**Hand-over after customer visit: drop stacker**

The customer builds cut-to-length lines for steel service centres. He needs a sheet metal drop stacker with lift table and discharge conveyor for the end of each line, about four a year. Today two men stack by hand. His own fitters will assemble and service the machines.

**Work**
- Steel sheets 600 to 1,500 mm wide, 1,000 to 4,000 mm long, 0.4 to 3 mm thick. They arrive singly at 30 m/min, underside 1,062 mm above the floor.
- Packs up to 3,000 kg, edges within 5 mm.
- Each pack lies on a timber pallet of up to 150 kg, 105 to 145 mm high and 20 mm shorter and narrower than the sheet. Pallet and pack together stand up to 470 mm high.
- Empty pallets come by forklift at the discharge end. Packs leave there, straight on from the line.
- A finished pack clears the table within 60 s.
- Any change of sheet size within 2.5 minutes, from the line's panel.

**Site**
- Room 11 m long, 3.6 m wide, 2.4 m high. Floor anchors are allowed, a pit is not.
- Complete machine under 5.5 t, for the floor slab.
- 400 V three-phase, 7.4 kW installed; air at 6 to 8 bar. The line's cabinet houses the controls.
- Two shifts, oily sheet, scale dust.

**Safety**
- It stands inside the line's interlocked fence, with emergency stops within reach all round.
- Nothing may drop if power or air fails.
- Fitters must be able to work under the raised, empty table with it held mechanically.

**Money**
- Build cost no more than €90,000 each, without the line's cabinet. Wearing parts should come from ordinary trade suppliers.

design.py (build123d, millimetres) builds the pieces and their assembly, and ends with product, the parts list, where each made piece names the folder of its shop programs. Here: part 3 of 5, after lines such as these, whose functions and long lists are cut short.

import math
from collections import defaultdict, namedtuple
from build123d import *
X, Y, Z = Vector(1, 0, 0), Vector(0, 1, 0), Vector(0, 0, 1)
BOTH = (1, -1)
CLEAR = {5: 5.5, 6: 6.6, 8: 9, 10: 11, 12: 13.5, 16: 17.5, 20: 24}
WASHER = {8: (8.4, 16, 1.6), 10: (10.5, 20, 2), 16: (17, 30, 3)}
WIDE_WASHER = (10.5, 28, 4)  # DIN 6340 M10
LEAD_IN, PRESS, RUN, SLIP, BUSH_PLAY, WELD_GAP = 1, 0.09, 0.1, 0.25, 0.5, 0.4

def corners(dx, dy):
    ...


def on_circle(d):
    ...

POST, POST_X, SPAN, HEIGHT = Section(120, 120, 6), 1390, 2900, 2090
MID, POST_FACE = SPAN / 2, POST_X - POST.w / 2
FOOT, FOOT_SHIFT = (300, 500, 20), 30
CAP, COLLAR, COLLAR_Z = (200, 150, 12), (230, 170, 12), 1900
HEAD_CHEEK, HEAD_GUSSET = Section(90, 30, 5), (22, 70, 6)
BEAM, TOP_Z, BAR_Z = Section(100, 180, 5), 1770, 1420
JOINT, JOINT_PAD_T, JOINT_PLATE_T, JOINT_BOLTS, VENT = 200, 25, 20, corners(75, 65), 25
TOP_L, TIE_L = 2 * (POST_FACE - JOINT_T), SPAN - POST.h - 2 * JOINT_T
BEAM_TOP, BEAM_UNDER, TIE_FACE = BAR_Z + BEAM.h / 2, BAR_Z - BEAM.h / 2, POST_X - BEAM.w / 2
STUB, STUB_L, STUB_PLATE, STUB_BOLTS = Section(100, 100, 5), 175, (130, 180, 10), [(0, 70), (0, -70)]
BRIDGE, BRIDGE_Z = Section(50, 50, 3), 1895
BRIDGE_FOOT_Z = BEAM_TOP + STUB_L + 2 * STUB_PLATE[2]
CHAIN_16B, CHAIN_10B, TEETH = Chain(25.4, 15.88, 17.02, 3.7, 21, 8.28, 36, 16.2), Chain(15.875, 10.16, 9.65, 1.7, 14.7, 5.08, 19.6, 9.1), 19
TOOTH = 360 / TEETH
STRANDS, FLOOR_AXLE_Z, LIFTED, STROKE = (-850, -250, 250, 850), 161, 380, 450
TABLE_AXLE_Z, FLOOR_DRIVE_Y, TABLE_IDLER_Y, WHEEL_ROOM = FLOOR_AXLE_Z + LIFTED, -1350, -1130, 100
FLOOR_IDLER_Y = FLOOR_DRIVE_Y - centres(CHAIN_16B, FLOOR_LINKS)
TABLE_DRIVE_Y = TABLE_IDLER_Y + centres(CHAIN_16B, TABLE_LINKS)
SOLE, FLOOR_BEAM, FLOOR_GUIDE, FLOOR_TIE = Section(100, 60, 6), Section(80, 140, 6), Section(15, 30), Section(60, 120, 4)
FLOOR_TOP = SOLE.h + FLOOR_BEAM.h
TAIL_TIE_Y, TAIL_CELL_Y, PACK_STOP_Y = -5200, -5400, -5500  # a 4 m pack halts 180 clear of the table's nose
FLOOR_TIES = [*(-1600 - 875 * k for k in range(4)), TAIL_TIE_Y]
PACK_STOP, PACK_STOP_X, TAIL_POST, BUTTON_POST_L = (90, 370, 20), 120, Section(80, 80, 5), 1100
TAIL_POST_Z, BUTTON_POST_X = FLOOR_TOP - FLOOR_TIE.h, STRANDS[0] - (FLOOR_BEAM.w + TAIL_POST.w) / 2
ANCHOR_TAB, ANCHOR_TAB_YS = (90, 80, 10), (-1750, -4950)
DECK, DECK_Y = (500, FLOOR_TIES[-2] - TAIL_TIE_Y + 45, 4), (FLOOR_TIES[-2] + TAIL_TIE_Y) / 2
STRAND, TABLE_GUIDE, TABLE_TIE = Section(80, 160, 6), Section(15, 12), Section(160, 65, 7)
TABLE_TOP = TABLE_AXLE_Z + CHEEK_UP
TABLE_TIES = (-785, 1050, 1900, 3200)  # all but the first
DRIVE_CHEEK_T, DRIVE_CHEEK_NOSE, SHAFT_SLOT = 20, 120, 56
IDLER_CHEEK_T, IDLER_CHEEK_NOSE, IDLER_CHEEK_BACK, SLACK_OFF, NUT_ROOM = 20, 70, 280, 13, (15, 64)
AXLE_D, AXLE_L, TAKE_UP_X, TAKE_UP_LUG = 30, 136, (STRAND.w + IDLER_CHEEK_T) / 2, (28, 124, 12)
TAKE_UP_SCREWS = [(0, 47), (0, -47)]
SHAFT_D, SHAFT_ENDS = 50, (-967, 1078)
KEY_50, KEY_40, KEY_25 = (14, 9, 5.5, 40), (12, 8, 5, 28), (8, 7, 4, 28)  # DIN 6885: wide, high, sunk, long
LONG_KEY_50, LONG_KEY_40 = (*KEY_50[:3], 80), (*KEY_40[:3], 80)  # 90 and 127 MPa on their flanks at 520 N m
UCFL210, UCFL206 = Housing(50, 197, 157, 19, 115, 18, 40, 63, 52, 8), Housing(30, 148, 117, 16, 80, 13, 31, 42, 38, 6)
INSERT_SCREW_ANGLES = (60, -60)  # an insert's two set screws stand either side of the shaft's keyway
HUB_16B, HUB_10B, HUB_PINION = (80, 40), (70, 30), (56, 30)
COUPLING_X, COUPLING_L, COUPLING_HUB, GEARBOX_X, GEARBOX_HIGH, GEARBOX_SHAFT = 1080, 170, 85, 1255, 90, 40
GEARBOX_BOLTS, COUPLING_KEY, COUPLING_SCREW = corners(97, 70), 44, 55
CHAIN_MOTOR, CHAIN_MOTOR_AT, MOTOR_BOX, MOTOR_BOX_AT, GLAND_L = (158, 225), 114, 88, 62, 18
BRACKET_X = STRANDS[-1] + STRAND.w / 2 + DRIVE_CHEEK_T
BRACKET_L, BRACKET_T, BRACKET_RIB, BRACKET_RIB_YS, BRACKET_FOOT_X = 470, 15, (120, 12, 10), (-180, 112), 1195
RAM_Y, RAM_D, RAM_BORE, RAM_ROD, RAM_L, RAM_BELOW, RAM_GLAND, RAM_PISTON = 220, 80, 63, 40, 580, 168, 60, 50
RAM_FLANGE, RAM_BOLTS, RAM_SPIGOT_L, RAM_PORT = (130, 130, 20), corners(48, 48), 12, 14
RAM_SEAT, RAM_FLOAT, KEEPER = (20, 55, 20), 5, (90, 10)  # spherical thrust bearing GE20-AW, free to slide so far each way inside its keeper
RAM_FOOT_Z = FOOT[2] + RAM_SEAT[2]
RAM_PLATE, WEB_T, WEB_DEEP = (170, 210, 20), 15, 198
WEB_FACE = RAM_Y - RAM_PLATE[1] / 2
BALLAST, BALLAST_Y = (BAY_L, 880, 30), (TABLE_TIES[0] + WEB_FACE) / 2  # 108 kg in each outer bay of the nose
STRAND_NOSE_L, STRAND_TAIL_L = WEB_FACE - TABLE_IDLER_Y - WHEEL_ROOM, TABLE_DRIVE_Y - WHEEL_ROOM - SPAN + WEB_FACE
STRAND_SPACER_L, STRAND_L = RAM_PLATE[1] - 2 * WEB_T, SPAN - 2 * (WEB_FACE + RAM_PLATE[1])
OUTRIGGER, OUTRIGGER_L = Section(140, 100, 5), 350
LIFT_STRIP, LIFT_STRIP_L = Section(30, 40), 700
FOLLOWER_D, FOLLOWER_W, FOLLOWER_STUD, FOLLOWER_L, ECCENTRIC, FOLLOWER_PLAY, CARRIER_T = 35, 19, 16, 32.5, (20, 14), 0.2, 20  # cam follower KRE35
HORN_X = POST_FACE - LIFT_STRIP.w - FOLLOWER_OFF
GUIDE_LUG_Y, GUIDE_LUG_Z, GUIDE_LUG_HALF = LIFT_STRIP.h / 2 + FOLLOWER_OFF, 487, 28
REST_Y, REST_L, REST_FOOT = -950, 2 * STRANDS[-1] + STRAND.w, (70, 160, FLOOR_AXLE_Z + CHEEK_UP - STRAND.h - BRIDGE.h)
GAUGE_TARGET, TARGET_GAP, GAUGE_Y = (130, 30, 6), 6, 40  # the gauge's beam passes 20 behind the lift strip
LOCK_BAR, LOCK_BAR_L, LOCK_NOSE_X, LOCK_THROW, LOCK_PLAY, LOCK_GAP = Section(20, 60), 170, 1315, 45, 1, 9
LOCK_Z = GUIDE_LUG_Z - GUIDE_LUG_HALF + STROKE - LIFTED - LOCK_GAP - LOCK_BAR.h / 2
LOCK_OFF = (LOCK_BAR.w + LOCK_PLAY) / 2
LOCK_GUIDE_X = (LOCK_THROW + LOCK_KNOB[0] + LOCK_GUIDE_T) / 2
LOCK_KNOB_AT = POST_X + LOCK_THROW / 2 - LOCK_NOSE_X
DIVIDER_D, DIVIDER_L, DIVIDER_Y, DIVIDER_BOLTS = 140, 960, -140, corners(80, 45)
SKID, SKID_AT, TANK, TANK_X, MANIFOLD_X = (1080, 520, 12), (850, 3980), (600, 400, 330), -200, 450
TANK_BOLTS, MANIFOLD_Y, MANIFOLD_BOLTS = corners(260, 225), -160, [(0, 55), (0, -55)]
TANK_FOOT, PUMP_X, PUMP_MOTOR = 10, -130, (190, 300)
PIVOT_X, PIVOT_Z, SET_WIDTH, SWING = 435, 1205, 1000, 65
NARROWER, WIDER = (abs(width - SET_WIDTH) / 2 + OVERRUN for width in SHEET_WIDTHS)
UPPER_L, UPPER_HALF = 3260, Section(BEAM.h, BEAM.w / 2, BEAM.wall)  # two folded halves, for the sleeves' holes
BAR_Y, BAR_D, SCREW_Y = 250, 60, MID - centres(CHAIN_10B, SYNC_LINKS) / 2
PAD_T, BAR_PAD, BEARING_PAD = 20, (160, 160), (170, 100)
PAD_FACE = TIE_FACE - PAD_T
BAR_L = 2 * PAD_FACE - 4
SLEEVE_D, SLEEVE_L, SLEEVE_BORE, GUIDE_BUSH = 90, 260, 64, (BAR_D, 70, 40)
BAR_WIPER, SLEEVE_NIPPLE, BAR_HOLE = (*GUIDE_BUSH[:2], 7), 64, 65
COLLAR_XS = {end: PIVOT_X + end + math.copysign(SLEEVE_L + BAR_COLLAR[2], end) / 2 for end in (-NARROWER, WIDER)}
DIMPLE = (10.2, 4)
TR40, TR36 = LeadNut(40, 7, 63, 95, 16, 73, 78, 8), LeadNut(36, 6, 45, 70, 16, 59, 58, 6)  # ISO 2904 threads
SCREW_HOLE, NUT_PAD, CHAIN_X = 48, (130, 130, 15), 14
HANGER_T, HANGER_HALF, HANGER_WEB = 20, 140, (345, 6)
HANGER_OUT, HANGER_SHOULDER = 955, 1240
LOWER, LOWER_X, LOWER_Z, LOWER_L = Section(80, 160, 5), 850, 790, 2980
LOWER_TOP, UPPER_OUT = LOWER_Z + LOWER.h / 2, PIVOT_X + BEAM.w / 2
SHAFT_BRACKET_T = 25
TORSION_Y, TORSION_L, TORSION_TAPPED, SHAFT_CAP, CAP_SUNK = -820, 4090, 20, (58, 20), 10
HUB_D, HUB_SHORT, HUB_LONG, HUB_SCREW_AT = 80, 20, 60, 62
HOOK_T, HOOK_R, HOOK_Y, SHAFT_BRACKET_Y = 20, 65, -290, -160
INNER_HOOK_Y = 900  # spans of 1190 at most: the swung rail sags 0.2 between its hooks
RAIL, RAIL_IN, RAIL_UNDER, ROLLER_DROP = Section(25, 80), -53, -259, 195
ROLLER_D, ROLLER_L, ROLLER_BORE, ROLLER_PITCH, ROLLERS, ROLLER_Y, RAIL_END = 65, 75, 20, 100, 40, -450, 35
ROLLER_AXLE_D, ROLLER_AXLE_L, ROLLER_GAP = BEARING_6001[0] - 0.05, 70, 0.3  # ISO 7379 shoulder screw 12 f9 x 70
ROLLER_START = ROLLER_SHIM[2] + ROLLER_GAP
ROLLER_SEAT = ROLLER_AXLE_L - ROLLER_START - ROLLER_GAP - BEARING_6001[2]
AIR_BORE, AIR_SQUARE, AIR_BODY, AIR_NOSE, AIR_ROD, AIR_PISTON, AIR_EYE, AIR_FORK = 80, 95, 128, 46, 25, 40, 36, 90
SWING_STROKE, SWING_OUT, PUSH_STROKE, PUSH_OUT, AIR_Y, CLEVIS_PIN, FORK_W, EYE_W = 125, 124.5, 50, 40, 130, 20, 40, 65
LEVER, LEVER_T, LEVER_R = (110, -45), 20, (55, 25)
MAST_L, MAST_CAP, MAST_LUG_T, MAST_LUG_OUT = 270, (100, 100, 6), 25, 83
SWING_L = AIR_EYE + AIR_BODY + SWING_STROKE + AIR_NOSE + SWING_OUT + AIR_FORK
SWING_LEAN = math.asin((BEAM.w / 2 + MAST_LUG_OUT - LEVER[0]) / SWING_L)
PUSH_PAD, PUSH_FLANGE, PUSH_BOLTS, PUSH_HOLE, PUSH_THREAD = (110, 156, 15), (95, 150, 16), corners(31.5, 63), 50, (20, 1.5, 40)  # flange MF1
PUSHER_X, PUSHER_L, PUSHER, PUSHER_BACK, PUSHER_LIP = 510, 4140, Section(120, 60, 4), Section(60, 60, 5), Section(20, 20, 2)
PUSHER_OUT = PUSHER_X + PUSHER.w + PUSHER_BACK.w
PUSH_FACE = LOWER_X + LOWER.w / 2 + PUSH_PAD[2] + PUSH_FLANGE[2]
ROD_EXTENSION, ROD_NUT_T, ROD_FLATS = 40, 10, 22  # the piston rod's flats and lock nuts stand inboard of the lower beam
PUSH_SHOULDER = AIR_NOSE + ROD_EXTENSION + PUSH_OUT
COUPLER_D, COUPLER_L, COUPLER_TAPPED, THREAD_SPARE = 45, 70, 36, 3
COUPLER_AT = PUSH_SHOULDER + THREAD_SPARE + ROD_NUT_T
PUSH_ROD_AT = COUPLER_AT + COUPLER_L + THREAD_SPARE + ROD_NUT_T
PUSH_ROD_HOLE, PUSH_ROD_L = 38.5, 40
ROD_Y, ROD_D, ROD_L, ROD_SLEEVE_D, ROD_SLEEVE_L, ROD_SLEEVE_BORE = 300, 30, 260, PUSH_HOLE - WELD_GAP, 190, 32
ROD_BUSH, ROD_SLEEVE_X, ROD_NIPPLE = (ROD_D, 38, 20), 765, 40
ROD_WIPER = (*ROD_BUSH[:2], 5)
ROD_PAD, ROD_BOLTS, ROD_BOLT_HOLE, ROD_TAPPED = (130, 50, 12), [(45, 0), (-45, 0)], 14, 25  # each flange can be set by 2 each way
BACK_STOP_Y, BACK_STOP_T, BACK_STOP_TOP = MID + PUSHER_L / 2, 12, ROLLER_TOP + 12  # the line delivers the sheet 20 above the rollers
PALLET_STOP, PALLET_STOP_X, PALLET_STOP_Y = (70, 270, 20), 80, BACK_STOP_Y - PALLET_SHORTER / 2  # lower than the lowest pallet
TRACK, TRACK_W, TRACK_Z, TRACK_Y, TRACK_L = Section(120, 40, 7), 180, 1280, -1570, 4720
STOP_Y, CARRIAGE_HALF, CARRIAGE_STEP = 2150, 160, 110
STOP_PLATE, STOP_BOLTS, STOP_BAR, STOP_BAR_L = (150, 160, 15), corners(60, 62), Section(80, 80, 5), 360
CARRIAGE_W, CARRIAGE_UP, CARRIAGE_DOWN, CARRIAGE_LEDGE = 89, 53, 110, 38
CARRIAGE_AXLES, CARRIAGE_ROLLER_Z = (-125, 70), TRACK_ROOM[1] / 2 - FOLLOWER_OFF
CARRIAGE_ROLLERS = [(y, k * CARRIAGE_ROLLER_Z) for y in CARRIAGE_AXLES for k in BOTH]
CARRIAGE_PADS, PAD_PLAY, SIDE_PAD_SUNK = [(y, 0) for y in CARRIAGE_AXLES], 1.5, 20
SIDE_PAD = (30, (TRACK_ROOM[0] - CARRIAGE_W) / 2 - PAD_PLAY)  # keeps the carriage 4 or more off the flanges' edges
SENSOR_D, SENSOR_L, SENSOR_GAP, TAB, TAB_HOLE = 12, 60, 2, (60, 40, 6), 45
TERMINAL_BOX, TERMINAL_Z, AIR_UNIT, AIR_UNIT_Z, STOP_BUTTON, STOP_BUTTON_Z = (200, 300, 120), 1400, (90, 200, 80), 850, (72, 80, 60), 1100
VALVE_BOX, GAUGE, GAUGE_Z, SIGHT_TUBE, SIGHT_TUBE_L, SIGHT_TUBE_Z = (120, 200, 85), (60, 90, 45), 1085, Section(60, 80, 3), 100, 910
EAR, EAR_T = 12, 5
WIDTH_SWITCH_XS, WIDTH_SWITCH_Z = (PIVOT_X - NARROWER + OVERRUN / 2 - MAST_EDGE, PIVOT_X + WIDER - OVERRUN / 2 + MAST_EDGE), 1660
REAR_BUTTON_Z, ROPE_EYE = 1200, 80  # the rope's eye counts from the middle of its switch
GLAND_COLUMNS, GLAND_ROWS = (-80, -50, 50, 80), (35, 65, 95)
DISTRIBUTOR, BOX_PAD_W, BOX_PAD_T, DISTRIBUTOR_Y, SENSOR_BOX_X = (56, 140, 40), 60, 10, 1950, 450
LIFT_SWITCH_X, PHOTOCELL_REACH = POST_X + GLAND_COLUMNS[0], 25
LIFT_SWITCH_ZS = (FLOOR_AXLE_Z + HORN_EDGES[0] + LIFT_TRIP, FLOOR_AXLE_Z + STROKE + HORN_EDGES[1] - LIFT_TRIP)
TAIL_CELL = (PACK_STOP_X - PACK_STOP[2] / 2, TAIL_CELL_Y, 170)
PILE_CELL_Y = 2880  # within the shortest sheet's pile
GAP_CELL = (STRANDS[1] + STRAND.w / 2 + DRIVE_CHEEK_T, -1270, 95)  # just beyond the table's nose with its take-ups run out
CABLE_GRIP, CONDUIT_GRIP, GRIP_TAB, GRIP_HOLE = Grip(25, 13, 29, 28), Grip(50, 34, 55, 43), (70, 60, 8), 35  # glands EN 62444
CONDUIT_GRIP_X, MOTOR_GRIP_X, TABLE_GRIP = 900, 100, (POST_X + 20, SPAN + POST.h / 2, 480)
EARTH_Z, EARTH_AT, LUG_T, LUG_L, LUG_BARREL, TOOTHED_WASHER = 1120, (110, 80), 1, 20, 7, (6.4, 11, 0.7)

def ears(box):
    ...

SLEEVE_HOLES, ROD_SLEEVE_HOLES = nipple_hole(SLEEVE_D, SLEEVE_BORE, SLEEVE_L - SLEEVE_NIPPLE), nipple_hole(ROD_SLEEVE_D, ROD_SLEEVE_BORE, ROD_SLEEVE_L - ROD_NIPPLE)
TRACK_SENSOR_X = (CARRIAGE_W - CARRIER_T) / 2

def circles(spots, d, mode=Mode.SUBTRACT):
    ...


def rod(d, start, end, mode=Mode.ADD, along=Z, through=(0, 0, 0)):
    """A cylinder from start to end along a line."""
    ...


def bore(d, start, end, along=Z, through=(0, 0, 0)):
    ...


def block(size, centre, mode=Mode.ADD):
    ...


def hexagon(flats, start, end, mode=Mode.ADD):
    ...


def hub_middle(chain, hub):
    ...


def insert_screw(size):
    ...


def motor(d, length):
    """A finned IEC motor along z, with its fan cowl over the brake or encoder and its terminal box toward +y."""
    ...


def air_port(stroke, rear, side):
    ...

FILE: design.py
def air_barrel(stroke, side):
    """Profile barrel between two end caps, with its front face on z = 0 and its ports toward side."""
    length, wall = AIR_BODY + stroke, (AIR_BODY - AIR_PISTON) / 2
    with BuildSketch() as profile:
        RectangleRounded(AIR_SQUARE - 4, AIR_SQUARE - 4, 12)
        with PolarLocations(AIR_SQUARE / 2 - 2, 4), GridLocations(0, 44, 1, 2):
            Rectangle(8, 6, mode=Mode.SUBTRACT)
    extrude(profile.sketch, length)
    with BuildSketch(Plane.XY, Plane.XY.offset(length - 35)) as caps:
        RectangleRounded(AIR_SQUARE, AIR_SQUARE, 10)
    extrude(caps.sketch, 35)
    rod(45, -33, 0)
    for rear in (False, True):
        rod(18, -16, 0, along=side, through=air_port(stroke, rear, side))
    for x, y in corners(36, 36):
        bore(12, length - 5, length, through=(x, y, 0))
    bore(AIR_BORE, wall, length - wall)
    bore(AIR_ROD + RUN, -33, wall)


def air_rod(out, stroke):
    """Rod and piston, run so far out of a barrel whose front face is at z = 0."""
    piston = (AIR_BODY - AIR_PISTON) / 2 + stroke - out
    rod(AIR_ROD, -AIR_NOSE - out, piston)
    rod(AIR_BORE - RUN, piston, piston + AIR_PISTON)


def make_swing_cylinder():
    length = AIR_BODY + SWING_STROKE
    with BuildPart() as piece:
        air_barrel(SWING_STROKE, X)
        block((44, EYE_W, AIR_EYE), (0, 0, length + AIR_EYE / 2))
        rod(44, -EYE_W / 2, EYE_W / 2, along=Y, through=(0, 0, length + AIR_EYE))
        block((60, MAST_LUG_T + 0.6, 60), (0, 0, length + 40), Mode.SUBTRACT)
        bore(CLEVIS_PIN, -EYE_W, EYE_W, Y, (0, 0, length + AIR_EYE))
    return piece.part


def make_swing_rod():
    shoulder = -AIR_NOSE - SWING_OUT
    eye = shoulder - AIR_FORK
    with BuildPart() as piece:
        air_rod(SWING_OUT, SWING_STROKE)
        hexagon(30, shoulder - 10, shoulder)
        rod(34, eye + 50, shoulder - 10)
        block((FORK_W, FORK_W, 86), (0, 0, eye + 18))
        block((FORK_W, LEVER_T + 0.6, 96), (0, 0, eye), Mode.SUBTRACT)
        bore(CLEVIS_PIN, -FORK_W, FORK_W, Y, (0, 0, eye))
    return piece.part


def make_pusher_cylinder():
    with BuildPart() as piece:
        with BuildSketch():
            RectangleRounded(*PUSH_FLANGE[:2], 6)
            circles(PUSH_BOLTS, 12)
        extrude(amount=-PUSH_FLANGE[2])
        air_barrel(PUSH_STROKE, Y)
    return piece.part


def make_pusher_rod():
    with BuildPart() as piece:
        air_rod(PUSH_OUT, PUSH_STROKE)
        rod(AIR_ROD, -PUSH_SHOULDER, 0)
        rod(PUSH_THREAD[0], -PUSH_SHOULDER - PUSH_THREAD[2], -PUSH_SHOULDER)
        for k in BOTH:
            block((4, AIR_ROD, 10), (k * (ROD_FLATS / 2 + 2), 0, 5 - PUSH_SHOULDER), Mode.SUBTRACT)
    return piece.part


def make_rod_coupler():
    """Its stud floats 2 each way, tilts 4 degrees and turns freely, so the guide rods alone carry the pusher; the ball inside is not drawn"""
    with BuildPart() as piece:
        hexagon(30, 0, 22)
        rod(COUPLER_D, 22, COUPLER_L - 10)
        hexagon(ROD_FLATS, COUPLER_L - 10, COUPLER_L)
        rod(PUSH_THREAD[0], COUPLER_L, COUPLER_L + PUSH_THREAD[2])
        bore(PUSH_THREAD[0], 0, COUPLER_TAPPED)
    return piece.part


def make_lift_cylinder():
    """Rides on the table by its flange, rod downward; the oil comes up through the standing rod."""
    top = RAM_L - RAM_BELOW
    with BuildPart() as piece:
        with BuildSketch():
            RectangleRounded(*RAM_FLANGE[:2], 12)
            circles(RAM_BOLTS, CLEAR[12])
        extrude(amount=RAM_FLANGE[2])
        rod(RAM_D, -RAM_BELOW, top)
        hexagon(17, top, top + 8)
        bore(RAM_BORE, RAM_GLAND - RAM_BELOW, RAM_GLAND - RAM_BELOW + STROKE + RAM_PISTON)
        bore(RAM_ROD + RUN, -RAM_BELOW, 0)
    return piece.part


def make_lift_rod():
    """It only pushes, and stands on a spherical seat that tilts and slides, so the cam followers alone guide the table."""
    piston = TABLE_TOP + RAM_PLATE[2] - RAM_BELOW + RAM_GLAND + STROKE - LIFTED - RAM_FOOT_Z
    with BuildPart() as piece:
        rod(RAM_SEAT[0] + 0.02, -RAM_SPIGOT_L, 0)  # m6
        rod(RAM_ROD, 0, piston)
        rod(RAM_BORE - RUN, piston, piston + RAM_PISTON)
        for k in BOTH:
            block((4, RAM_ROD, 16), (k * RAM_ROD / 2, 0, 14), Mode.SUBTRACT)
    return piece.part


def make_flow_divider():
    """A dosing cylinder of four chambers, which keeps the table's corners level."""
    with BuildPart() as piece:
        rod(DIVIDER_D, 0, DIVIDER_L)
        chamfer(piece.edges().group_by(Axis.Z)[-1], 4)
        with BuildSketch():
            RectangleRounded(190, DIVIDER_D + 4, 20)
            circles(DIVIDER_BOLTS, CLEAR[12])
        extrude(amount=20)
        block((40, 40, 170), (DIVIDER_D / 2, 0, 115))
    return piece.part


def make_power_pack():
    drive = motor(*PUMP_MOTOR)
    with BuildPart() as piece:
        with BuildSketch():
            with GridLocations(2 * TANK_BOLTS[0][0], 0, 2, 1):
                Rectangle(60, TANK[1] + 90)
            circles(TANK_BOLTS, CLEAR[10])
        extrude(amount=TANK_FOOT)
        with BuildSketch(Plane.XY.offset(TANK_FOOT)):
            RectangleRounded(*TANK[:2], 25)
        extrude(amount=TANK[2])
        with Locations((PUMP_X, 0, TANK[2] + TANK_FOOT)):
            add(drive)
        rod(90, TANK[2], TANK[2] + 130, through=(190, 100, 0))
        rod(60, TANK[2], TANK[2] + 70, through=(190, -110, 0))
    return piece.part


def make_lift_valve():
    with BuildPart() as piece:
        with BuildSketch():
            RectangleRounded(90, 140, 6)
            circles(MANIFOLD_BOLTS, CLEAR[10])
        extrude(amount=TANK_FOOT)
        block((80, 70, 240), (0, 0, TANK_FOOT + 120))
        rod(45, TANK_FOOT + 240, 330)
        block((30, 30, 30), (0, 32, 300))
    return piece.part


def case(box):
    """A housing on z = 0 with a screw ear at each end."""
    with BuildSketch() as body:
        RectangleRounded(*box[:2], 6)
    extrude(body.sketch, box[2])
    with BuildSketch() as strap:
        RectangleRounded(30, box[1] + 4 * EAR, 5)
        circles(ears(box), CLEAR[6])
    extrude(strap.sketch, EAR_T)


def make_terminal_box():
    with BuildPart() as piece:
        case(TERMINAL_BOX)
        block((TERMINAL_BOX[0] - 16, TERMINAL_BOX[1] - 16, 8), (0, 0, TERMINAL_BOX[2]))
        for x in GLAND_COLUMNS:
            for z in GLAND_ROWS:
                rod(20, -TERMINAL_BOX[1] / 2 - GLAND_L, TERMINAL_BOX[1] / 2 + GLAND_L, along=Y, through=(x, 0, z))
    return piece.part


def make_air_unit():
    with BuildPart() as piece:
        case(AIR_UNIT)
        rod(50, 0, AIR_UNIT[2] + 20, through=(0, 45, 0))
        rod(44, 0, AIR_UNIT[1] / 2 + 70, along=-Y, through=(0, 0, 54))
    return piece.part


def make_stop_button():
    with BuildPart() as piece:
        case(STOP_BUTTON)
        rod(22, 0, STOP_BUTTON[2] + 16)
        rod(40, STOP_BUTTON[2] + 16, STOP_BUTTON[2] + 30)
        fillet(piece.edges().group_by(Axis.Z)[-1], 8)
    return piece.part


def make_rope_switch():
    """Its rope pulls along the post's face."""
    with BuildPart() as piece:
        case(STOP_BUTTON)
        rod(16, 0, ROPE_EYE, along=X, through=(0, 0, STOP_BUTTON[2] / 2))
    return piece.part


def make_case(box):
    with BuildPart() as piece:
        case(box)
        chamfer(piece.edges().group_by(Axis.Z)[-1], 2)
    return piece.part


def make_sensor():
    with BuildPart() as piece:
        rod(SENSOR_D, 0, SENSOR_L - 10)
        rod(SENSOR_D - 2, 0, SENSOR_L)
    return piece.part


# Where each copy stands, what it moves with, how it is joined and when it goes in
PLACES, BODIES = defaultdict(list), defaultdict(list, frame=[])
JOINS, JOINTS, LOOPS, COUPLES, STOPS, DRIVES, GROUPS = [], [], [], [], [], [], []
SIDE, END = {1: "right", -1: "left"}, {1: "near", -1: "far"}


def at(origin, z=Z, x=X):
    return Location(Plane(Vector(origin), x, z))


def across(x, y, z, k=1):
    """Local z along k x, local y up."""
    return at((x, y, z), k * X, k * Y)


def lengthwise(x, y, z, k=1):
    """Local z along k y, local y up."""
    return at((x, y, z), k * Y, -k * X)


def from_end(e, u):
    """The y that lies u inside the near (1) or far (-1) portal."""
    return MID - e * (MID - u)


def axis_of(place):
    return Plane(place).z_dir


def listed(vector):
    return [round(v, 4) for v in Vector(vector)]


class Bench:
    """A sub-assembly: it records each copy's place, body, joins and step."""

    def __init__(self, name, body="frame"):
        self.name, self.body, self.steps = name, body, []

    def copy(self, piece, place, body=None):
        PLACES[piece].append(place)
        name = f"{piece}-{len(PLACES[piece])}"
        BODIES[body or self.body].append(name)
        return name

    def step(self, names, way=None, travel=100, path=None):
        comes = {"path": [listed(move) for move in path]} if path else {} if way is None else {"from": listed(way), "travel": travel}
        self.steps.append({"put": list(names)} | comes)

    def put(self, piece, place, way=None, travel=100, body=None, **joins):
        name = self.copy(piece, place, body)
        self.step([name], way, travel)
        JOINS.extend([name, other, kind] for kind, others in joins.items() for other in ([others] if isinstance(others, str) else others))
        return name

    def unit(self, fixed, moving, place, bodies, way=None, travel=100):
        names = [self.copy(piece, place, body) for piece, body in zip((fixed, moving), bodies)]
        self.step(names, way, travel)
        return names

    def screws(self, piece, place, spots=((0, 0),), z=0, travel=50, body=None, sidelong=False):
        """Screws round a beam or bar come in from the side before they go home."""
        names = [self.copy(piece, place * Pos(x, y, z), body) for x, y in spots]
        for name, (x, y) in zip(names, spots):
            self.step([name], axis_of(place), travel, sidelong and [axis_of(place) * travel, (place * Pos(x, y)).position - place.position])
        return names

    def set_screw(self, d, length, place, tip, z, body=None):
        self.screws(f"Set screw M{d}x{length}", place * at((0, tip + length, z), Y), travel=25, body=body)

    def take(self, other, way=None, travel=100, path=None):
        GROUPS.append({"group": other.name, "steps": other.steps})
        self.step(["@" + other.name], way, travel, path)


def joint(name, kind, on, moves, point, axis, limits=None, **more):
    JOINTS.append({"name": name, "type": kind, "on": on, "moves": moves, "at": listed(point), "axis": listed(axis), **more} | ({"range": list(limits)} if limits else {}))


def drive(name, by, rated, peak, speed, **more):
    DRIVES.append({"joint": name, "by": by, "rated": rated, "peak": peak, "speed": speed, **more})


def stop_at(name, value, *between):
    STOPS.append({"joint": name, "at": value, "between": list(between)})


def fit_sensor(bench, tab, reach, piece="Proximity switch"):
    """A switch between two nuts in a tab, looking along the tab's -z; its face stands reach from the tab's middle."""
    hole, way = tab * Pos(TAB_HOLE, 0, 0), axis_of(tab)
    bench.put(piece, hole * Pos(0, 0, -reach), way, SENSOR_L)
    bench.screws("Sensor nut", hole, z=TAB[2] / 2, travel=SENSOR_L - reach)
    bench.screws("Sensor nut", hole * Rot(180, 0, 0), z=TAB[2] / 2, travel=reach)


def fit_follower(bench, place):
    bench.screws("Cam follower", place, travel=40)
    bench.screws("Washer M16", place * Rot(180, 0, 0), z=CARRIER_T, travel=14)
    bench.screws("Follower nut", place * Rot(180, 0, 0), z=CARRIER_T + WASHER[16][2], travel=11)


def fit_grip(bench, kind, place, on):
    bench.put(f"{kind} tab", place, Plane(place).x_dir, weld=on)
    bench.screws(f"{kind} gland", place, [(GRIP_HOLE, 0)], GRIP_TAB[2] / 2, 20)


def fit_earth(bench, place):
    """The paint is masked under the lug."""
    bench.put("Earth lug", place, axis_of(place), 20)
    bench.screws("Toothed washer", place, z=LUG_T, travel=20)
    bench.screws("Cap screw M6x12", place, z=LUG_T + TOOTHED_WASHER[2], travel=20)


def fit_sprocket(bench, piece, place, chain, hub, d, key, screw, way, travel, body):
    bench.put(f"Key {key[0]}x{key[1]}", place * Pos(0, d / 2 - key[2], hub_middle(chain, hub)), Plane(place).y_dir, 20, body)
    name = bench.put(piece, place, way, travel, body)
    bench.set_screw(screw, 12, place, d / 2 - key[2] + key[1], hub[1] / 2, body)
    return name


def fit_bearing(bench, kind, size, place, bodies, way, travel):
    bench.unit(f"{kind} bearing housing", f"{kind} bearing insert", place, bodies, way, travel)
    lock_insert(bench, size, place, bodies[1])


def lock_insert(bench, size, place, body):
    for angle in INSERT_SCREW_ANGLES:
        bench.set_screw(size.screw, size.screw, place * Rot(0, 0, angle), size.bore / 2, insert_screw(size), body)


def fit_nipple(bench, place, hole):
    bench.screws("Grease nipple", place * Location(Plane(hole.at, z_dir=-hole.along)), travel=15)


def fit_sleeve(bench, kind, sleeve, place, length, wiper, holes):
    """A bush and a wiper in each end, and the nipple between them."""
    for end in (place, place * Pos(0, 0, length) * Rot(0, 180, 0)):
        bench.put(f"{kind} bush", end * Pos(0, 0, wiper[2]), -axis_of(end), 70, press=sleeve)
        bench.put(f"{kind} wiper", end, -axis_of(end), 20, press=sleeve)
    fit_nipple(bench, place, holes[0])


def fit_cap(bench, place, body):
    bench.put("Shaft cap", place, axis_of(place), 30, body)
    bench.screws("Cap screw M10x25", place, z=SHAFT_CAP[1] - CAP_SUNK, body=body)


def fit_case(bench, piece, box, place):
    bench.put(piece, place, axis_of(place), 40)
    bench.screws("Cap screw M6x12", place, ears(box), EAR_T, 20)


def fit_lock(bench, post, s, e):
    """A bar that slides in two guides on the post; its knob is its stop both ways."""
    name, face = f"{END[e]} {SIDE[s]} lock", from_end(e, POST.h / 2)
    guides = [bench.put("Lock guide", across(s * (POST_X + k * LOCK_GUIDE_X), face, LOCK_Z, e), e * Y, 50, weld=post) for k in BOTH]
    place = across(s * LOCK_NOSE_X, face + e * LOCK_OFF, LOCK_Z, s)
    bar = bench.put("Lock bar", place, s * X, LOCK_BAR_L, name)
    knob = bench.put("Lock knob", place * at((0, LOCK_BAR.h / 2, LOCK_KNOB_AT), Y), Z, 30, name)
    plunger = bench.put("Spring plunger", Pos(s * (POST_X + LOCK_GUIDE_X), place.position.Y, LOCK_Z + LOCK_BAR.h / 2), Z, 30)
    joint(name, "slide", "frame", name, (s * POST_X, place.position.Y, LOCK_Z), -s * X, (0, LOCK_THROW), after={"lift": STROKE - LIFTED}, holds_by=[plunger, bar])
    for value, guide in zip((0, LOCK_THROW), guides):
        stop_at(name, value, knob, guide)

def build_post(s, e):
    x, y = s * POST_X, from_end(e, 0)
    bench = Bench(f"{END[e]} {SIDE[s]} post")
    post = bench.put({(-1, 1): "Gauge post", (1, -1): "Terminal post"}.get((s, e), "Post"), Pos(x, y, FOOT[2]))
    foot = bench.put("Divider foot" if s == e == 1 else "Foot", at((x, y, FOOT[2] / 2), Z, e * X), -Z, weld=post)
    bench.put("Keeper ring", Pos(x, from_end(e, RAM_Y), FOOT[2] + KEEPER[1] / 2), Z, weld=foot)
    bench.put("Lift strip", Pos(s * (POST_FACE - LIFT_STRIP.w / 2), y, FOOT[2]), -s * X, weld=post)
    bench.put("Joint pad", across(s * (POST_FACE - JOINT_PAD_T / 2), y, TOP_Z), -s * X, weld=post)
    bench.put("Joint pad", lengthwise(x, from_end(e, (POST.h + JOINT_PAD_T) / 2), BAR_Z), e * Y, weld=post)
    collar = bench.put("Head collar", at((x, y, COLLAR_Z - COLLAR[2] / 2), Z, e * X), e * Y, 150, weld=post)
    for k in BOTH:
        back = x + k * (POST.w / 2 + HEAD_CHEEK.h)
        cheek = bench.put("Head cheek", at((back, y, COLLAR_Z), Z, k * Y), k * X, weld=post)
        bench.put("Head gusset", lengthwise(back, y, COLLAR_Z, -k), k * X, weld=[cheek, collar])
    bench.put("Post cap", Pos(x, y, HEIGHT - CAP[2] / 2), Z, weld=post)
    if (s, e) == (-1, 1):
        bench.put("Sight tube", Pos(SIGHT_TUBE.w / 2 - POST_FACE, GAUGE_Y, SIGHT_TUBE_Z), X, weld=post)
    fit_lock(bench, post, s, e)
    if (s, e) == (1, -1):
        tabs = [lengthwise(LIFT_SWITCH_X + TAB_HOLE, y + (POST.h + TAB[2]) / 2, z) for z in LIFT_SWITCH_ZS]
        for tab in tabs:
            bench.put("Sensor tab", tab, Y, weld=post)
        fit_grip(bench, "Cable", at(TABLE_GRIP, Z, Y), post)
        fit_earth(bench, at((x, y + POST.h / 2, EARTH_Z), Y, -X))
        for tab in tabs:
            fit_sensor(bench, tab, (POST.h + TAB[2]) / 2 - (OUTRIGGER.w - WEB_FACE + CARRIER_T) - SENSOR_GAP)
    return bench, foot


def build_top_beam(e):
    y, bench = from_end(e, 0), Bench(f"{END[e]} top beam")
    beam = bench.put("Top beam", across(-TOP_L / 2, y, TOP_Z))
    for s in BOTH:
        bench.put("Joint plate", across(s * (TOP_L + JOINT_PLATE_T) / 2, y, TOP_Z), s * X, weld=beam)
    bench.put("Joint pad", at((0, y, TOP_Z - (BEAM.h + JOINT_PAD_T) / 2), Z, Y), -Z, weld=beam)
    if e < 0:
        tabs = [at((x, y - (BEAM.w + TAB[2]) / 2, WIDTH_SWITCH_Z + TAB_HOLE), Y, -Z) for x in WIDTH_SWITCH_XS]
        for tab in tabs:
            bench.put("Sensor tab", tab, -Y, weld=beam)
        pad = at((SENSOR_BOX_X, y + (BEAM.w + BOX_PAD_T) / 2, TOP_Z), Y, Z)
        bench.put("Sensor box pad", pad, Y, weld=beam)
        fit_case(bench, "Sensor box", DISTRIBUTOR, pad * Pos(0, 0, BOX_PAD_T / 2))
        for tab in tabs:
            fit_sensor(bench, tab, AIR_Y - (STUB.w + BEAM.w + TAB[2]) / 2 - SENSOR_GAP)
    return bench


def build_tie(s):
    x, bench = s * POST_X, Bench(f"{SIDE[s]} tie")
    tie = bench.put("Side tie", lengthwise(x, MID - TIE_L / 2, BAR_Z))
    for e in BOTH:
        bench.put("Joint plate", lengthwise(x, MID - e * (TIE_L + JOINT_PLATE_T) / 2, BAR_Z), -e * Y, weld=tie)
        for piece, u in (("Bar pad", BAR_Y), ("Bearing pad", SCREW_Y)):
            bench.put(piece, across(s * (TIE_FACE - PAD_T / 2), from_end(e, u), BAR_Z), -s * X, weld=tie)
    stub = bench.put("Bridge stub", Pos(x, MID, BEAM_TOP), Z, weld=tie)
    bench.put("Stub plate", Pos(x, MID, BEAM_TOP + STUB_L + STUB_PLATE[2] / 2), Z, weld=stub)
    pad = at((x, MID, BEAM_UNDER - BOX_PAD_T / 2), -Z)
    bench.put("Valve box pad", pad, -Z, weld=tie)
    fit_case(bench, "Valve box", VALVE_BOX, pad * Pos(0, 0, BOX_PAD_T / 2))
    return bench


def build_bridge():
    bench = Bench("hose bridge")
    bar = bench.put("Bridge bar", at((-POST_X, MID, BRIDGE_Z), X, Z))
    for s in BOTH:
        leg = bench.put("Bridge leg", at((s * POST_X, MID, BRIDGE_FOOT_Z), Z, s * X), -Z, weld=bar)
        bench.put("Bridge foot", Pos(s * POST_X, MID, BRIDGE_FOOT_Z - STUB_PLATE[2] / 2), -Z, weld=leg)
    for kind, x in (("Conduit", CONDUIT_GRIP_X), ("Conduit", -CONDUIT_GRIP_X), ("Cable", MOTOR_GRIP_X)):
        fit_grip(bench, kind, at((x, MID + BRIDGE.w / 2, BRIDGE_Z), -math.copysign(1, x) * X, Y), bar)
    return bench


def build_rest():
    bench = Bench("table rest")
    bar = bench.put("Table rest", across(-REST_L / 2, REST_Y, REST_FOOT[2] + BRIDGE.h / 2))
    for x in STRANDS:
        bench.put("Rest foot", Pos(x, REST_Y, REST_FOOT[2] / 2), -Z, weld=bar)
    stop_at("lift", -LIFTED, "Strand nose-1", bar)
    return bench


def weld_strand_ends(bench, kind, beams, x, idler_y, drive_y, z):
    """Cheeks for the idler and the drive shaft; the right strand also carries the motor bracket."""
    for k in BOTH:
        bench.put(f"{kind} idler cheek", across(x + k * TAKE_UP_X, idler_y, z, -1), k * X, weld=beams[0])
    for k in (-1, 1) if x == STRANDS[0] else (1,):
        cheek = bench.put(f"{kind} drive cheek", across(x + k * (STRAND.w + DRIVE_CHEEK_T) / 2, drive_y, z), k * X, weld=beams[-1])
    if x == STRANDS[-1]:
        base = bench.put(f"{kind} motor bracket", Pos(BRACKET_X, drive_y, z - GEARBOX_HIGH - BRACKET_T / 2), X, weld=cheek)
        for u in BRACKET_RIB_YS:
            bench.put(f"{kind} bracket rib", lengthwise(BRACKET_X, drive_y + u, z - GEARBOX_HIGH, -1), X, weld=[base, cheek])
        if kind == "Floor":
            for u in BRACKET_RIB_YS:
                bench.put("Bracket foot", Pos(BRACKET_FOOT_X, drive_y + u - math.copysign(BRIDGE.w / 2, u), 0), -Z, weld=base)


def fit_chains(bench, kind, idler_y, drive_y, z):
    """Drive shaft, gearmotor, idlers and the four chains of one conveyor."""
    name, frame = kind.lower() + " chains", bench.body
    turning = kind.lower() + " shaft"
    shaft = Bench(turning, turning)
    shaft.put("Keyed shaft", across(0, drive_y, z))
    face = STRAND.w / 2 + DRIVE_CHEEK_T
    seats = [across(STRANDS[0] - face, drive_y, z, -1)] + [across(x + face, drive_y, z) for x in STRANDS]
    fit_bearing(shaft, "Shaft", UCFL210, seats[0], (frame, turning), -X, 100)
    sprockets = []
    for x, seat in zip(STRANDS, seats[1:]):
        sprockets.append(fit_sprocket(shaft, "Drive sprocket", across(x, drive_y, z), CHAIN_16B, HUB_16B, SHAFT_D, KEY_50, 10, X, SHAFT_ENDS[1] - x + 20, turning))
        fit_bearing(shaft, "Shaft", UCFL210, seat, (frame, turning), X, SHAFT_ENDS[1] - x)
    coupling = across(COUPLING_X, drive_y, z)
    shaft.put("Coupling key", coupling * Pos(0, SHAFT_D / 2 - KEY_50[2], -COUPLING_KEY), Z, 20)
    shaft.put("Chain coupling", coupling, X)
    shaft.set_screw(10, 12, coupling, SHAFT_D / 2 - KEY_50[2] + KEY_50[1], -COUPLING_SCREW)
    bench.take(shaft, Z, 200)
    for seat in seats:
        bench.screws("Bolt M16x35", seat, [(k * UCFL210.holes / 2, 0) for k in BOTH], UCFL210.flange)
    geared, seat = Bench(kind.lower() + " gearmotor", turning), across(GEARBOX_X, drive_y, z)
    by = geared.unit("Chain gearmotor", "Chain gearmotor shaft", seat, (frame, turning))
    geared.put("Gearbox key", coupling * Pos(0, GEARBOX_SHAFT / 2 - KEY_40[2], COUPLING_KEY), Z, 20)
    bench.take(geared, X)
    bench.screws("Bolt M12x35", Pos(GEARBOX_X, drive_y, z - GEARBOX_HIGH), GEARBOX_BOLTS, 20)
    fit_earth(bench, Pos(BRACKET_X, drive_y, z - GEARBOX_HIGH) * Pos(*EARTH_AT))
    bench.set_screw(10, 12, coupling, GEARBOX_SHAFT / 2 - KEY_40[2] + KEY_40[1], COUPLING_SCREW, turning)
    joint(name, "hinge", frame, turning, (0, drive_y, z), X)
    drive(name, by, 520, 900, 112, brake=True)  # 9 m/min
    for n, (x, sprocket) in enumerate(zip(STRANDS, sprockets), 1):
        idler, place = f"{kind.lower()} idler {n}", across(x, idler_y, z)
        _, wheel = bench.unit("Idler sleeve", "Idler sprocket", place * Rot(0, 0, TOOTH / 2), (frame, idler), Z, 200)
        bench.put("Idler axle", place * Pos(0, 0, -AXLE_L / 2), math.copysign(1, x) * X, AXLE_L)
        for k in BOTH:
            nose = lengthwise(x + k * TAKE_UP_X, idler_y - IDLER_CHEEK_NOSE, z, -1)
            take_up = Bench(f"{idler} {SIDE[k]} take-up", frame)
            take_up.put(f"{kind} take-up lug", nose * Pos(0, 0, TAKE_UP_LUG[2] / 2))
            take_up.screws("Bolt M12x100", nose, z=TAKE_UP_LUG[2], travel=105)
            take_up.screws("Lock nut", nose * Rot(180, 0, 0), travel=95)
            bench.take(take_up, -Y)
            bench.screws("Cap screw M8x25", nose, TAKE_UP_SCREWS, TAKE_UP_LUG[2])
        chain = bench.copy(f"{kind} chain", place)
        bench.steps.append({"put": [chain], "in_place": "threaded"})
        joint(idler, "hinge", frame, idler, (x, idler_y, z), X)
        COUPLES.append({"follows": idler, "drive": name, "between": [wheel, sprocket], "belt": chain})


def bays():
    return [(a + STRAND.w / 2, "Middle {} tie" if a == -b else "Outer {} tie") for a, b in zip(STRANDS, STRANDS[1:])]


def build_floor_conveyor():
    bench, start, ties = Bench("floor conveyor"), FLOOR_IDLER_Y + WHEEL_ROOM, []
    for x, bay in zip(STRANDS, bays() + [None]):
        beam = bench.put("Floor beam", lengthwise(x, start, FLOOR_TOP - FLOOR_BEAM.h / 2), X if ties else None, weld=ties)
        sole = bench.put("Sole", at((x, start, SOLE.h), Y), -Z, weld=beam)
        bench.put("Floor guide", lengthwise(x, start, FLOOR_TOP + FLOOR_GUIDE.h / 2), Z, weld=beam)
        inward = -math.copysign(1, x)
        for y in ANCHOR_TAB_YS:
            bench.put("Anchor tab", at((x + inward * (SOLE.w + ANCHOR_TAB[0]) / 2, y, ANCHOR_TAB[2] / 2), Z, inward * X), inward * X, weld=sole)
        weld_strand_ends(bench, "Floor", [beam], x, FLOOR_IDLER_Y, FLOOR_DRIVE_Y, FLOOR_AXLE_Z)
        if bay:
            ties = [bench.put(bay[1].format("floor"), across(bay[0], y, FLOOR_TOP - FLOOR_TIE.h / 2), X, weld=beam) for y in FLOOR_TIES]
    bench.put("Deck", Pos(sum(STRANDS[2:]) / 2, DECK_Y, FLOOR_TOP + DECK[2] / 2), Z, weld=ties[-2:])
    tail_tie = f"Middle floor tie-{len(FLOOR_TIES)}"
    stops = [bench.put("Pack stop", across(k * PACK_STOP_X, TAIL_TIE_Y - FLOOR_TIE.w / 2, TAIL_POST_Z, -1), -Y, weld=tail_tie) for k in BOTH]
    bench.put("Button post", Pos(BUTTON_POST_X, TAIL_TIE_Y, TAIL_POST_Z), -X, weld="Floor beam-1")
    bench.put("Button post", Pos(-BUTTON_POST_X, TAIL_TIE_Y, TAIL_POST_Z) * Rot(0, 0, 90), X, weld="Floor beam-4")
    bench.put("Rope post", Pos(-BUTTON_POST_X, FLOOR_TIES[0], TAIL_POST_Z), X, weld="Floor beam-4")
    tail, gap = at(TAIL_CELL, -Z, -X), at(GAP_CELL, -Z)
    bench.put("Tail photocell tab", tail, -X, weld=stops[0])
    bench.put("Gap photocell tab", gap, X, weld="Floor drive cheek-3")
    pad = at((0, FLOOR_TIES[0] + (FLOOR_TIE.w + BOX_PAD_T) / 2, FLOOR_TOP - FLOOR_TIE.h / 2), Y, Z)
    bench.put("Floor box pad", pad, Y, weld="Middle floor tie-1")
    fit_case(bench, "Sensor box", DISTRIBUTOR, pad * Pos(0, 0, BOX_PAD_T / 2))
    fit_case(bench, "Stop button", STOP_BUTTON, lengthwise(BUTTON_POST_X, TAIL_TIE_Y - TAIL_POST.h / 2, STOP_BUTTON_Z, -1))
    fit_case(bench, "Rope switch", STOP_BUTTON, across(TAIL_POST.w / 2 - BUTTON_POST_X, TAIL_TIE_Y, STOP_BUTTON_Z))
    for tab in (tail, gap):
        fit_sensor(bench, tab, PHOTOCELL_REACH, "Photocell")
    fit_chains(bench, "Floor", FLOOR_IDLER_Y, FLOOR_DRIVE_Y, FLOOR_AXLE_Z)
    return bench


def weld_table_grid(bench):
    """Five rows of four strands from the nose to the tail, with a lift web between each row and the next."""
    y, middle, rows, webs = TABLE_IDLER_Y + WHEEL_ROOM, TABLE_TOP - STRAND.h / 2, [], []
    spacer = ("Strand spacer", STRAND_SPACER_L)
    for piece, length in (("Strand nose", STRAND_NOSE_L), spacer, ("Table strand", STRAND_L), spacer, ("Strand tail", STRAND_TAIL_L)):
        if rows:
            webs.append(bench.put("Lift web", lengthwise(0, y + WEB_T / 2, TABLE_TOP), Y, weld=rows[-1]))
            y += WEB_T
        row, ties = [], []
        for x, bay in zip(STRANDS, bays() + [None]):
            row.append(bench.put(piece, lengthwise(x, y, middle), X if ties else Y if webs else None, weld=ties + webs[-1:]))
            ties = [bench.put(bay[1].format("table"), at((bay[0], u, middle), X, Z), X, weld=row[-1]) for u in TABLE_TIES if bay and y < u < y + length]
        rows.append(row)
        y += length
    return rows, webs


def build_table():
    bench, followers = Bench("lift table", "table"), []
    joint("lift", "slide", "frame", "table", (0, MID, TABLE_AXLE_Z), Z, (-LIFTED, STROKE - LIFTED))
    rows, all_webs = weld_table_grid(bench)
    for x, lengths in zip(STRANDS, zip(*rows)):
        bench.put("Table guide", lengthwise(x, TABLE_IDLER_Y + WHEEL_ROOM, TABLE_TOP + TABLE_GUIDE.h / 2), Z, weld=lengths)
        weld_strand_ends(bench, "Table", lengths, x, TABLE_IDLER_Y, TABLE_DRIVE_Y, TABLE_AXLE_Z)
    for k in BOTH:
        bench.put("Pallet stop", across(k * PALLET_STOP_X, TABLE_TIES[-1], TABLE_TOP - TABLE_TIE.w), Y, weld=f"Middle table tie-{len(TABLE_TIES)}")
        bench.put("Ballast plate", Pos(k * sum(STRANDS[2:]) / 2, BALLAST_Y, TABLE_TOP - STRAND.h / 2), Z, weld=rows[0][2:] if k > 0 else rows[0][:2])
    for e in BOTH:
        webs, strands = all_webs[::e][:2], rows[::e][0]
        for s in BOTH:
            bench.put("Ram plate", Pos(s * POST_X, from_end(e, RAM_Y), TABLE_TOP + RAM_PLATE[2] / 2), Z, weld=webs)
            lug_face, lug_y = s * (POST_FACE - LIFT_STRIP.w - 1), from_end(e, GUIDE_LUG_Y)
            bench.put("Guide lug", across(lug_face - s * CARRIER_T / 2, lug_y, GUIDE_LUG_Z, e), -e * Y, weld=webs[0])
            root = across(s * (STRANDS[-1] + STRAND.w / 2), from_end(e, WEB_FACE - OUTRIGGER.w / 2), TABLE_TOP - OUTRIGGER.h / 2, s)
            arm = bench.put("Outrigger", root, Z, 120, weld=[webs[0], strands[-1 if s > 0 else 0]])
            if (s, e) == (-1, 1):
                bench.put("Gauge target", Pos(TARGET_GAP + GAUGE_TARGET[0] / 2 - POST_FACE, GAUGE_Y, TABLE_TOP + GAUGE_TARGET[2] / 2), Z, weld=arm)
            horn_face = from_end(e, WEB_FACE - OUTRIGGER.w)
            bench.put("Guide horn", lengthwise(s * HORN_X, horn_face - e * CARRIER_T / 2, TABLE_AXLE_Z, -s), -e * Y, weld=arm)
            followers += [across(lug_face, lug_y, GUIDE_LUG_Z, s), lengthwise(s * HORN_X, horn_face, TABLE_AXLE_Z, e)]
    for place in followers:
        fit_follower(bench, place)
    fit_chains(bench, "Table", TABLE_IDLER_Y, TABLE_DRIVE_Y, TABLE_AXLE_Z)
    return bench


def on_shaft(s, y, k=1):
    """On a torsion shaft, with local z along k y and local y outward, as its keyway lies."""
    return at((s * PIVOT_X, y, PIVOT_Z), k * Y, s * k * Z)


def weld_hub(bench, plate, s, e, u):
    place = on_shaft(s, from_end(e, u + HUB_SHORT), -e)
    bench.put("Hub", place * Rot(0, 0, 90), -e * Y, weld=plate)
    return place


def build_rail(s):
    bench, x = Bench(f"{SIDE[s]} roller rail", f"{SIDE[s]} rail"), s * PIVOT_X
    face, hubs = x + s * RAIL_IN, []
    rail = bench.put("Roller rail", lengthwise(face + s * RAIL.w / 2, ROLLER_Y - RAIL_END, PIVOT_Z + RAIL_UNDER + RAIL.h / 2))
    for e in BOTH:
        for u in (HOOK_Y, INNER_HOOK_Y):
            hook = bench.put("Hook", lengthwise(x, from_end(e, u), PIVOT_Z, -s), s * X, weld=rail)
            hubs.append(weld_hub(bench, hook, s, e, u))
    rollers = Bench(f"{SIDE[s]} rollers", bench.body)
    seats = [across(face, ROLLER_Y + k * ROLLER_PITCH, PIVOT_Z - ROLLER_DROP, -s) for k in range(ROLLERS)]
    bodies = [f"{SIDE[s]} roller {k + 1}" for k in range(ROLLERS)]
    for seat, body in zip(seats, bodies):
        joint(body, "hinge", bench.body, body, (seat * Pos(0, 0, ROLLER_AXLE_L / 2)).position, X)
    shells = [rollers.copy("Roller", seat * Pos(0, 0, ROLLER_START), body) for seat, body in zip(seats, bodies)]
    rollers.step(shells)
    for depth, way in ((ROLLER_START, s * X), (ROLLER_START + ROLLER_SEAT, -s * X)):
        # The inner ring stands on the axle, but each bearing is drawn whole and turns with its roller
        bearings = [rollers.copy("Roller bearing", seat * Pos(0, 0, depth), body) for seat, body in zip(seats, bodies)]
        rollers.step(bearings, way, 20)
        JOINS.extend([bearing, shell, "press"] for bearing, shell in zip(bearings, shells))
    rollers.step([rollers.copy("Roller axle", seat) for seat in seats], -s * X)
    rollers.step([rollers.copy("Roller shim", seat) for seat in seats], s * X, 20)
    bench.take(rollers, -s * X, 30)
    return bench, hubs


def build_pusher(s):
    bench, start = Bench(f"{SIDE[s]} pusher bar", f"{SIDE[s]} pusher"), MID - PUSHER_L / 2
    back = bench.put("Pusher back", lengthwise(s * (PUSHER_OUT - PUSHER_BACK.w / 2), MID - s * PUSHER_L / 2, LOWER_Z, s) * Rot(0, 0, 180))
    bar = bench.put("Pusher bar", lengthwise(s * (PUSHER_X + PUSHER.w / 2), start, LOWER_Z), -s * X, weld=back)
    bench.put("Pusher lip", lengthwise(s * (PUSHER_X + PUSHER_LIP.w / 2), start, LOWER_Z + (PUSHER.h + PUSHER_LIP.h) / 2), Z, weld=bar)
    bench.put("Back stop", lengthwise(0, BACK_STOP_Y + BACK_STOP_T / 2, 0, -s), Y, weld=[bar, back])
    pads = {e: across(s * (PUSHER_OUT + ROD_PAD[2]), from_end(e, ROD_Y), LOWER_Z, s) for e in BOTH}
    for e, face in pads.items():
        bench.put("Push rod", across(s * (PUSH_FACE - PUSH_ROD_AT - PUSH_ROD_L), from_end(e, AIR_Y), LOWER_Z, s), s * X, weld=back)
        bench.put("Rod pad", face * Pos(0, 0, -ROD_PAD[2] / 2), s * X, weld=back)
    for e, face in pads.items():
        guide = Bench(f"{SIDE[s]} {END[e]} guide rod", bench.body)
        guide.put("Guide rod", face * Pos(0, 0, ROD_PAD[2]))
        guide.put("Rod flange", face * Pos(0, 0, ROD_PAD[2] / 2), -s * X, 20)
        guide.screws("Countersunk screw M10x30", face * Rot(180, 0, 0))
        bench.take(guide, s * X)
        bench.screws("Wide washer M10", face, ROD_BOLTS, ROD_PAD[2], 20)
        bench.screws("Bolt M10x25", face, ROD_BOLTS, ROD_PAD[2] + WIDE_WASHER[2])
    return bench


def build_pusher_cylinder(s, e, place):
    """It goes in through the lower beam with its coupler on; the coupler's stud is then turned into the push rod and locked."""
    bench, inward = Bench(f"{SIDE[s]} {END[e]} pusher cylinder", f"{SIDE[s]} pusher"), place * Rot(180, 0, 0)
    by = bench.unit("Pusher cylinder", "Pusher piston rod", place, (f"{SIDE[s]} beam", bench.body))
    for piece, z in (("Rod nut", COUPLER_AT - ROD_NUT_T), ("Rod coupler", COUPLER_AT), ("Rod nut", PUSH_ROD_AT - ROD_NUT_T)):
        bench.screws(piece, inward, z=z)
    return bench, by


def swing_seat(s, e):
    """The front face of a swing cylinder, with its ports outward."""
    lean = Vector(s * math.sin(SWING_LEAN), 0, math.cos(SWING_LEAN))
    fork = Vector(s * (PIVOT_X + LEVER[0]), from_end(e, AIR_Y), PIVOT_Z + LEVER[1])
    return at(fork + lean * (AIR_FORK + AIR_NOSE + SWING_OUT), lean, (s * Y).cross(lean))


def build_side(s):
    side, x, out = SIDE[s], s * PIVOT_X, s * X
    bench, rail, pusher = Bench(f"{side} side", f"{side} beam"), f"{side} rail", f"{side} pusher"
    inner = bench.put("Upper beam half", at((x - s * UPPER_HALF.h, MID - UPPER_L / 2, BAR_Z), Y, s * Z))
    outer = bench.put("Upper beam half", at((x + s * UPPER_HALF.h, MID - UPPER_L / 2, BAR_Z), Y, -s * Z), out, weld=inner)
    lean = axis_of(swing_seat(s, 1))
    fork = {e: Vector(x + s * LEVER[0], from_end(e, AIR_Y), PIVOT_Z + LEVER[1]) for e in BOTH}
    sleeves, hangers, bearings = [], [], []
    for e in BOTH:
        place = across(x - s * SLEEVE_L / 2, from_end(e, BAR_Y), BAR_Z, s)
        sleeves.append(("Guide", bench.put("Guide sleeve", place, out, 200, weld=[inner, outer]), place, SLEEVE_L, BAR_WIPER, SLEEVE_HOLES))
        y = from_end(e, SCREW_Y)
        bench.put("Nut pad", across(s * (UPPER_OUT + NUT_PAD[2] / 2), y, BAR_Z), out, weld=outer)
        pair = [bench.put("Hanger", lengthwise(0, y + k * HANGER_HALF, 0, -s), out, weld=outer) for k in BOTH]
        bench.put("Hanger web", across(s * (HANGER_OUT - HANGER_WEB[1] / 2), y, HANGER_SHOULDER - HANGER_WEB[0] / 2), out, weld=pair)
        hangers += pair
        for u in (SHAFT_BRACKET_Y, MID) if e > 0 else (SHAFT_BRACKET_Y,):
            bench.put("Shaft bracket", lengthwise(x, from_end(e, u), PIVOT_Z, -s), -out, weld=[inner, outer])
            bearings.append(on_shaft(s, from_end(e, u + SHAFT_BRACKET_T / 2), e))
        mast = bench.put("Mast", Pos(x, fork[e].Y, BEAM_TOP), Z, weld=[inner, outer])
        bench.put("Mast cap", Pos(x, fork[e].Y, BEAM_TOP + MAST_L + MAST_CAP[2] / 2), Z, weld=mast)
        bench.put("Mast lug", lengthwise(*(fork[e] + lean * SWING_L), -s), out, weld=mast)
    lower = bench.put("Lower beam", lengthwise(s * LOWER_X, MID - LOWER_L / 2, LOWER_Z), -Z, weld=hangers)
    for e in BOTH:
        place = across(s * ROD_SLEEVE_X, from_end(e, ROD_Y), LOWER_Z, s)
        sleeves.append(("Rod", bench.put("Rod sleeve", place, out, 150, weld=lower), place, ROD_SLEEVE_L, ROD_WIPER, ROD_SLEEVE_HOLES))
        bench.put("Cylinder pad", across(s * (LOWER_X + (LOWER.w + PUSH_PAD[2]) / 2), fork[e].Y, LOWER_Z), out, weld=lower)
    pad = Pos(x, DISTRIBUTOR_Y, BEAM_TOP + BOX_PAD_T / 2)
    bench.put("Distributor pad", pad, Z, weld=[inner, outer])
    if s > 0:
        tab = at((LOWER_X, PILE_CELL_Y, LOWER_TOP), X, Z)
        bench.put("Photocell tab", tab, Z, weld=lower)
        fit_sensor(bench, tab, PHOTOCELL_REACH, "Photocell")
    fit_case(bench, "Distributor", DISTRIBUTOR, pad * Pos(0, 0, BOX_PAD_T / 2))
    for sleeve in sleeves:
        fit_sleeve(bench, *sleeve)
    for place in bearings:
        bench.unit("Pivot bearing housing", "Pivot bearing insert", place, (bench.body, rail), axis_of(place), 30)
        bench.screws("Bolt M16x35", place, [(k * UCFL210.holes / 2, 0) for k in BOTH], UCFL210.flange)

    bench.take(build_pusher(s), -out, ROD_L)
    joint(pusher, "slide", bench.body, pusher, (s * LOWER_X, ROD_Y, LOWER_Z), out, (PUSH_OUT - PUSH_STROKE, PUSH_OUT))
    for e in BOTH:
        place = across(s * PUSH_FACE, fork[e].Y, LOWER_Z, s)
        cylinder, by = build_pusher_cylinder(s, e, place)
        bench.take(cylinder, out, 280)
        bench.screws("Cap screw M10x30", place, PUSH_BOLTS)
    drive(pusher, by, 5400, 7200, 150)  # both cylinders pulling, at 6 and 8 bar; one is named for the two
    for value in JOINTS[-1]["range"]:
        stop_at(pusher, value, *by)

    joint(rail, "hinge", bench.body, rail, (x, MID, PIVOT_Z), -s * Y, (0, SWING))
    roller_rail, hubs = build_rail(s)
    for e in BOTH:
        barrel, piston = f"{side} {END[e]} cylinder", f"{side} {END[e]} piston"
        place = swing_seat(s, e)
        by = bench.unit("Swing cylinder", "Swing piston rod", place, (barrel, piston), out)
        lever = Bench(f"{side} {END[e]} lever", rail)
        plate = lever.put("Lever", lengthwise(x, fork[e].Y, PIVOT_Z, -s))
        hubs.append(weld_hub(lever, plate, s, e, AIR_Y))
        for piece, point, grip, body in (("Eye pin", fork[e] + lean * SWING_L, EYE_W, barrel), ("Fork pin", fork[e], FORK_W, piston)):
            if body == piston:
                bench.take(lever, -Z)
            pin = bench.put(piece, lengthwise(*point, -e), -e * Y, 80, body)
            bench.put("Circlip", lengthwise(*point, -e) * Pos(0, 0, -grip / 2 - 1.35), e * Y, 10, body, snap=pin)
        joint(barrel, "hinge", bench.body, barrel, fork[e] + lean * SWING_L, Y)
        joint(piston, "slide", barrel, piston, place.position, lean, (SWING_OUT - SWING_STROKE, SWING_OUT))
        LOOPS.append({"between": [piston, rail], "at": listed(fork[e]), "axis": listed(Y)})
    # Both cylinders pulling on the shortest arm, at 6 and 8 bar; one is named for the two, and the brake is their pilot check valves
    drive(rail, by, 420, 560, 130, brake=True)
    bench.take(roller_rail, -out, 450)
    bench.put("Torsion shaft", on_shaft(s, TORSION_Y), -Y, TORSION_L, rail)
    for place in bearings:
        lock_insert(bench, UCFL210, place, rail)
    for place in hubs:
        key = bench.copy("Hub key", place * Pos(0, SHAFT_D / 2 - KEY_50[2], (HUB_SHORT + HUB_LONG) / 2), rail)
        bench.step([key], path=[-axis_of(place) * (LONG_KEY_50[3] + 5), out * 30])
        bench.set_screw(10, 12, place, SHAFT_D / 2 - KEY_50[2] + KEY_50[1], HUB_SCREW_AT, rail)
    fit_cap(bench, lengthwise(x, TORSION_Y, PIVOT_Z, -1), rail)
    return bench


def build_side_beams():
    """Both side beams on their guide bars and screws."""
    bench, sprockets = Bench("side beams"), {}
    for s in BOTH:
        joint(f"{SIDE[s]} width", "slide", "frame", f"{SIDE[s]} beam", (s * PIVOT_X, BAR_Y, BAR_Z), s * X, (-NARROWER, WIDER))

    def fit_collars(s, end, way, travel):
        for e in BOTH:
            place = across(s * COLLAR_XS[end], from_end(e, BAR_Y), BAR_Z)
            collar = bench.put("Stop collar", place, way, travel)
            bench.set_screw(10, 16, place, BAR_D / 2 - DIMPLE[1], 0)
        stop_at(f"{SIDE[s]} width", end, collar, f"Guide sleeve-{3 - s}")

    bench.take(build_side(1))
    for e in BOTH:
        bench.put("Guide bar", across(-BAR_L / 2, from_end(e, BAR_Y), BAR_Z), X, 2000)
        screw, place = f"{END[e]} screw", across(0, from_end(e, SCREW_Y), BAR_Z) * Rot(0, 0, TOOTH / 2 if e > 0 else 0)
        bench.put("Width screw", place, X, 2000, screw)
        joint(screw, "hinge", "frame", screw, place.position, X)
        for k in BOTH if e > 0 else (-1,):
            seat = place * Rot(0, 90 - 90 * k, 0) * Pos(0, 0, CHAIN_X)
            sprockets[e, k] = fit_sprocket(bench, "Screw sprocket", seat, CHAIN_10B, HUB_10B, TR40.d, KEY_40, 8, -X, 1400, screw)
    for s in BOTH:
        fit_collars(s, -NARROWER, -X, 1500)
    bench.take(build_side(-1), -X, 1100)
    for s in BOTH:
        fit_collars(s, WIDER, s * X, 550)
        for n, e in enumerate(BOTH, 1):
            screw, beam, y = f"{END[e]} screw", f"{SIDE[s]} beam", from_end(e, SCREW_Y)
            place = across(s * (UPPER_OUT + NUT_PAD[2]), y, BAR_Z, s)
            nut = bench.put("Width nut", place, s * X, 850, beam)
            bench.screws("Cap screw M8x30", place, on_circle(TR40.circle), TR40.thick, body=beam)
            fit_bearing(bench, "Screw", UCFL206, across(s * PAD_FACE, y, BAR_Z, -s), ("frame", screw), s * X, 60)
            bench.put("Bar socket", across(s * PAD_FACE, from_end(e, BAR_Y), BAR_Z, -s), s * X)
            if (s, e) == (1, 1):
                COUPLES.append({"follows": screw, "drive": "right width", "ratio": -360 / TR40.lead, "between": [f"Width screw-{n}", nut], "unit": True})
            if (s, e) == (-1, 1):
                COUPLES.append({"follows": "left width", "drive": screw, "ratio": -TR40.lead / 360, "between": [nut, f"Width screw-{n}"], "unit": True, "left": True})
    return bench, sprockets


def build_carriage():
    bench, bottom = Bench("stop carriage", "end stop"), TRACK_Z - CARRIAGE_DOWN
    sole = bench.put("Carriage sole", Pos(0, STOP_Y, bottom - STOP_PLATE[2] / 2))
    sides = [bench.put("Carriage side", across(k * TRACK_SENSOR_X, STOP_Y, TRACK_Z), Z, weld=sole) for k in BOTH]
    face = lengthwise(0, STOP_Y + CARRIAGE_STEP + CARRIER_T, TRACK_Z)
    bench.put("Nut plate", face * Pos(0, 0, -CARRIER_T / 2), Y, weld=sides)
    for k in BOTH:
        for y, z in CARRIAGE_ROLLERS:
            fit_follower(bench, across(k * CARRIAGE_W / 2, STOP_Y + y, TRACK_Z + z, k))
        for y in CARRIAGE_AXLES:
            place = across(k * CARRIAGE_W / 2, STOP_Y + y, TRACK_Z, k)
            bench.put("Side pad", place, k * X, 30)
            bench.screws("Cap screw M10x30", place, z=SIDE_PAD[1] - SIDE_PAD_SUNK)
    nut = bench.put("Stop nut", face * Pos(0, 0, TR36.thick) * Rot(0, 180, 0), Y)
    bench.screws("Cap screw M6x25", face, on_circle(TR36.circle), TR36.thick)
    return bench, sides[0], nut
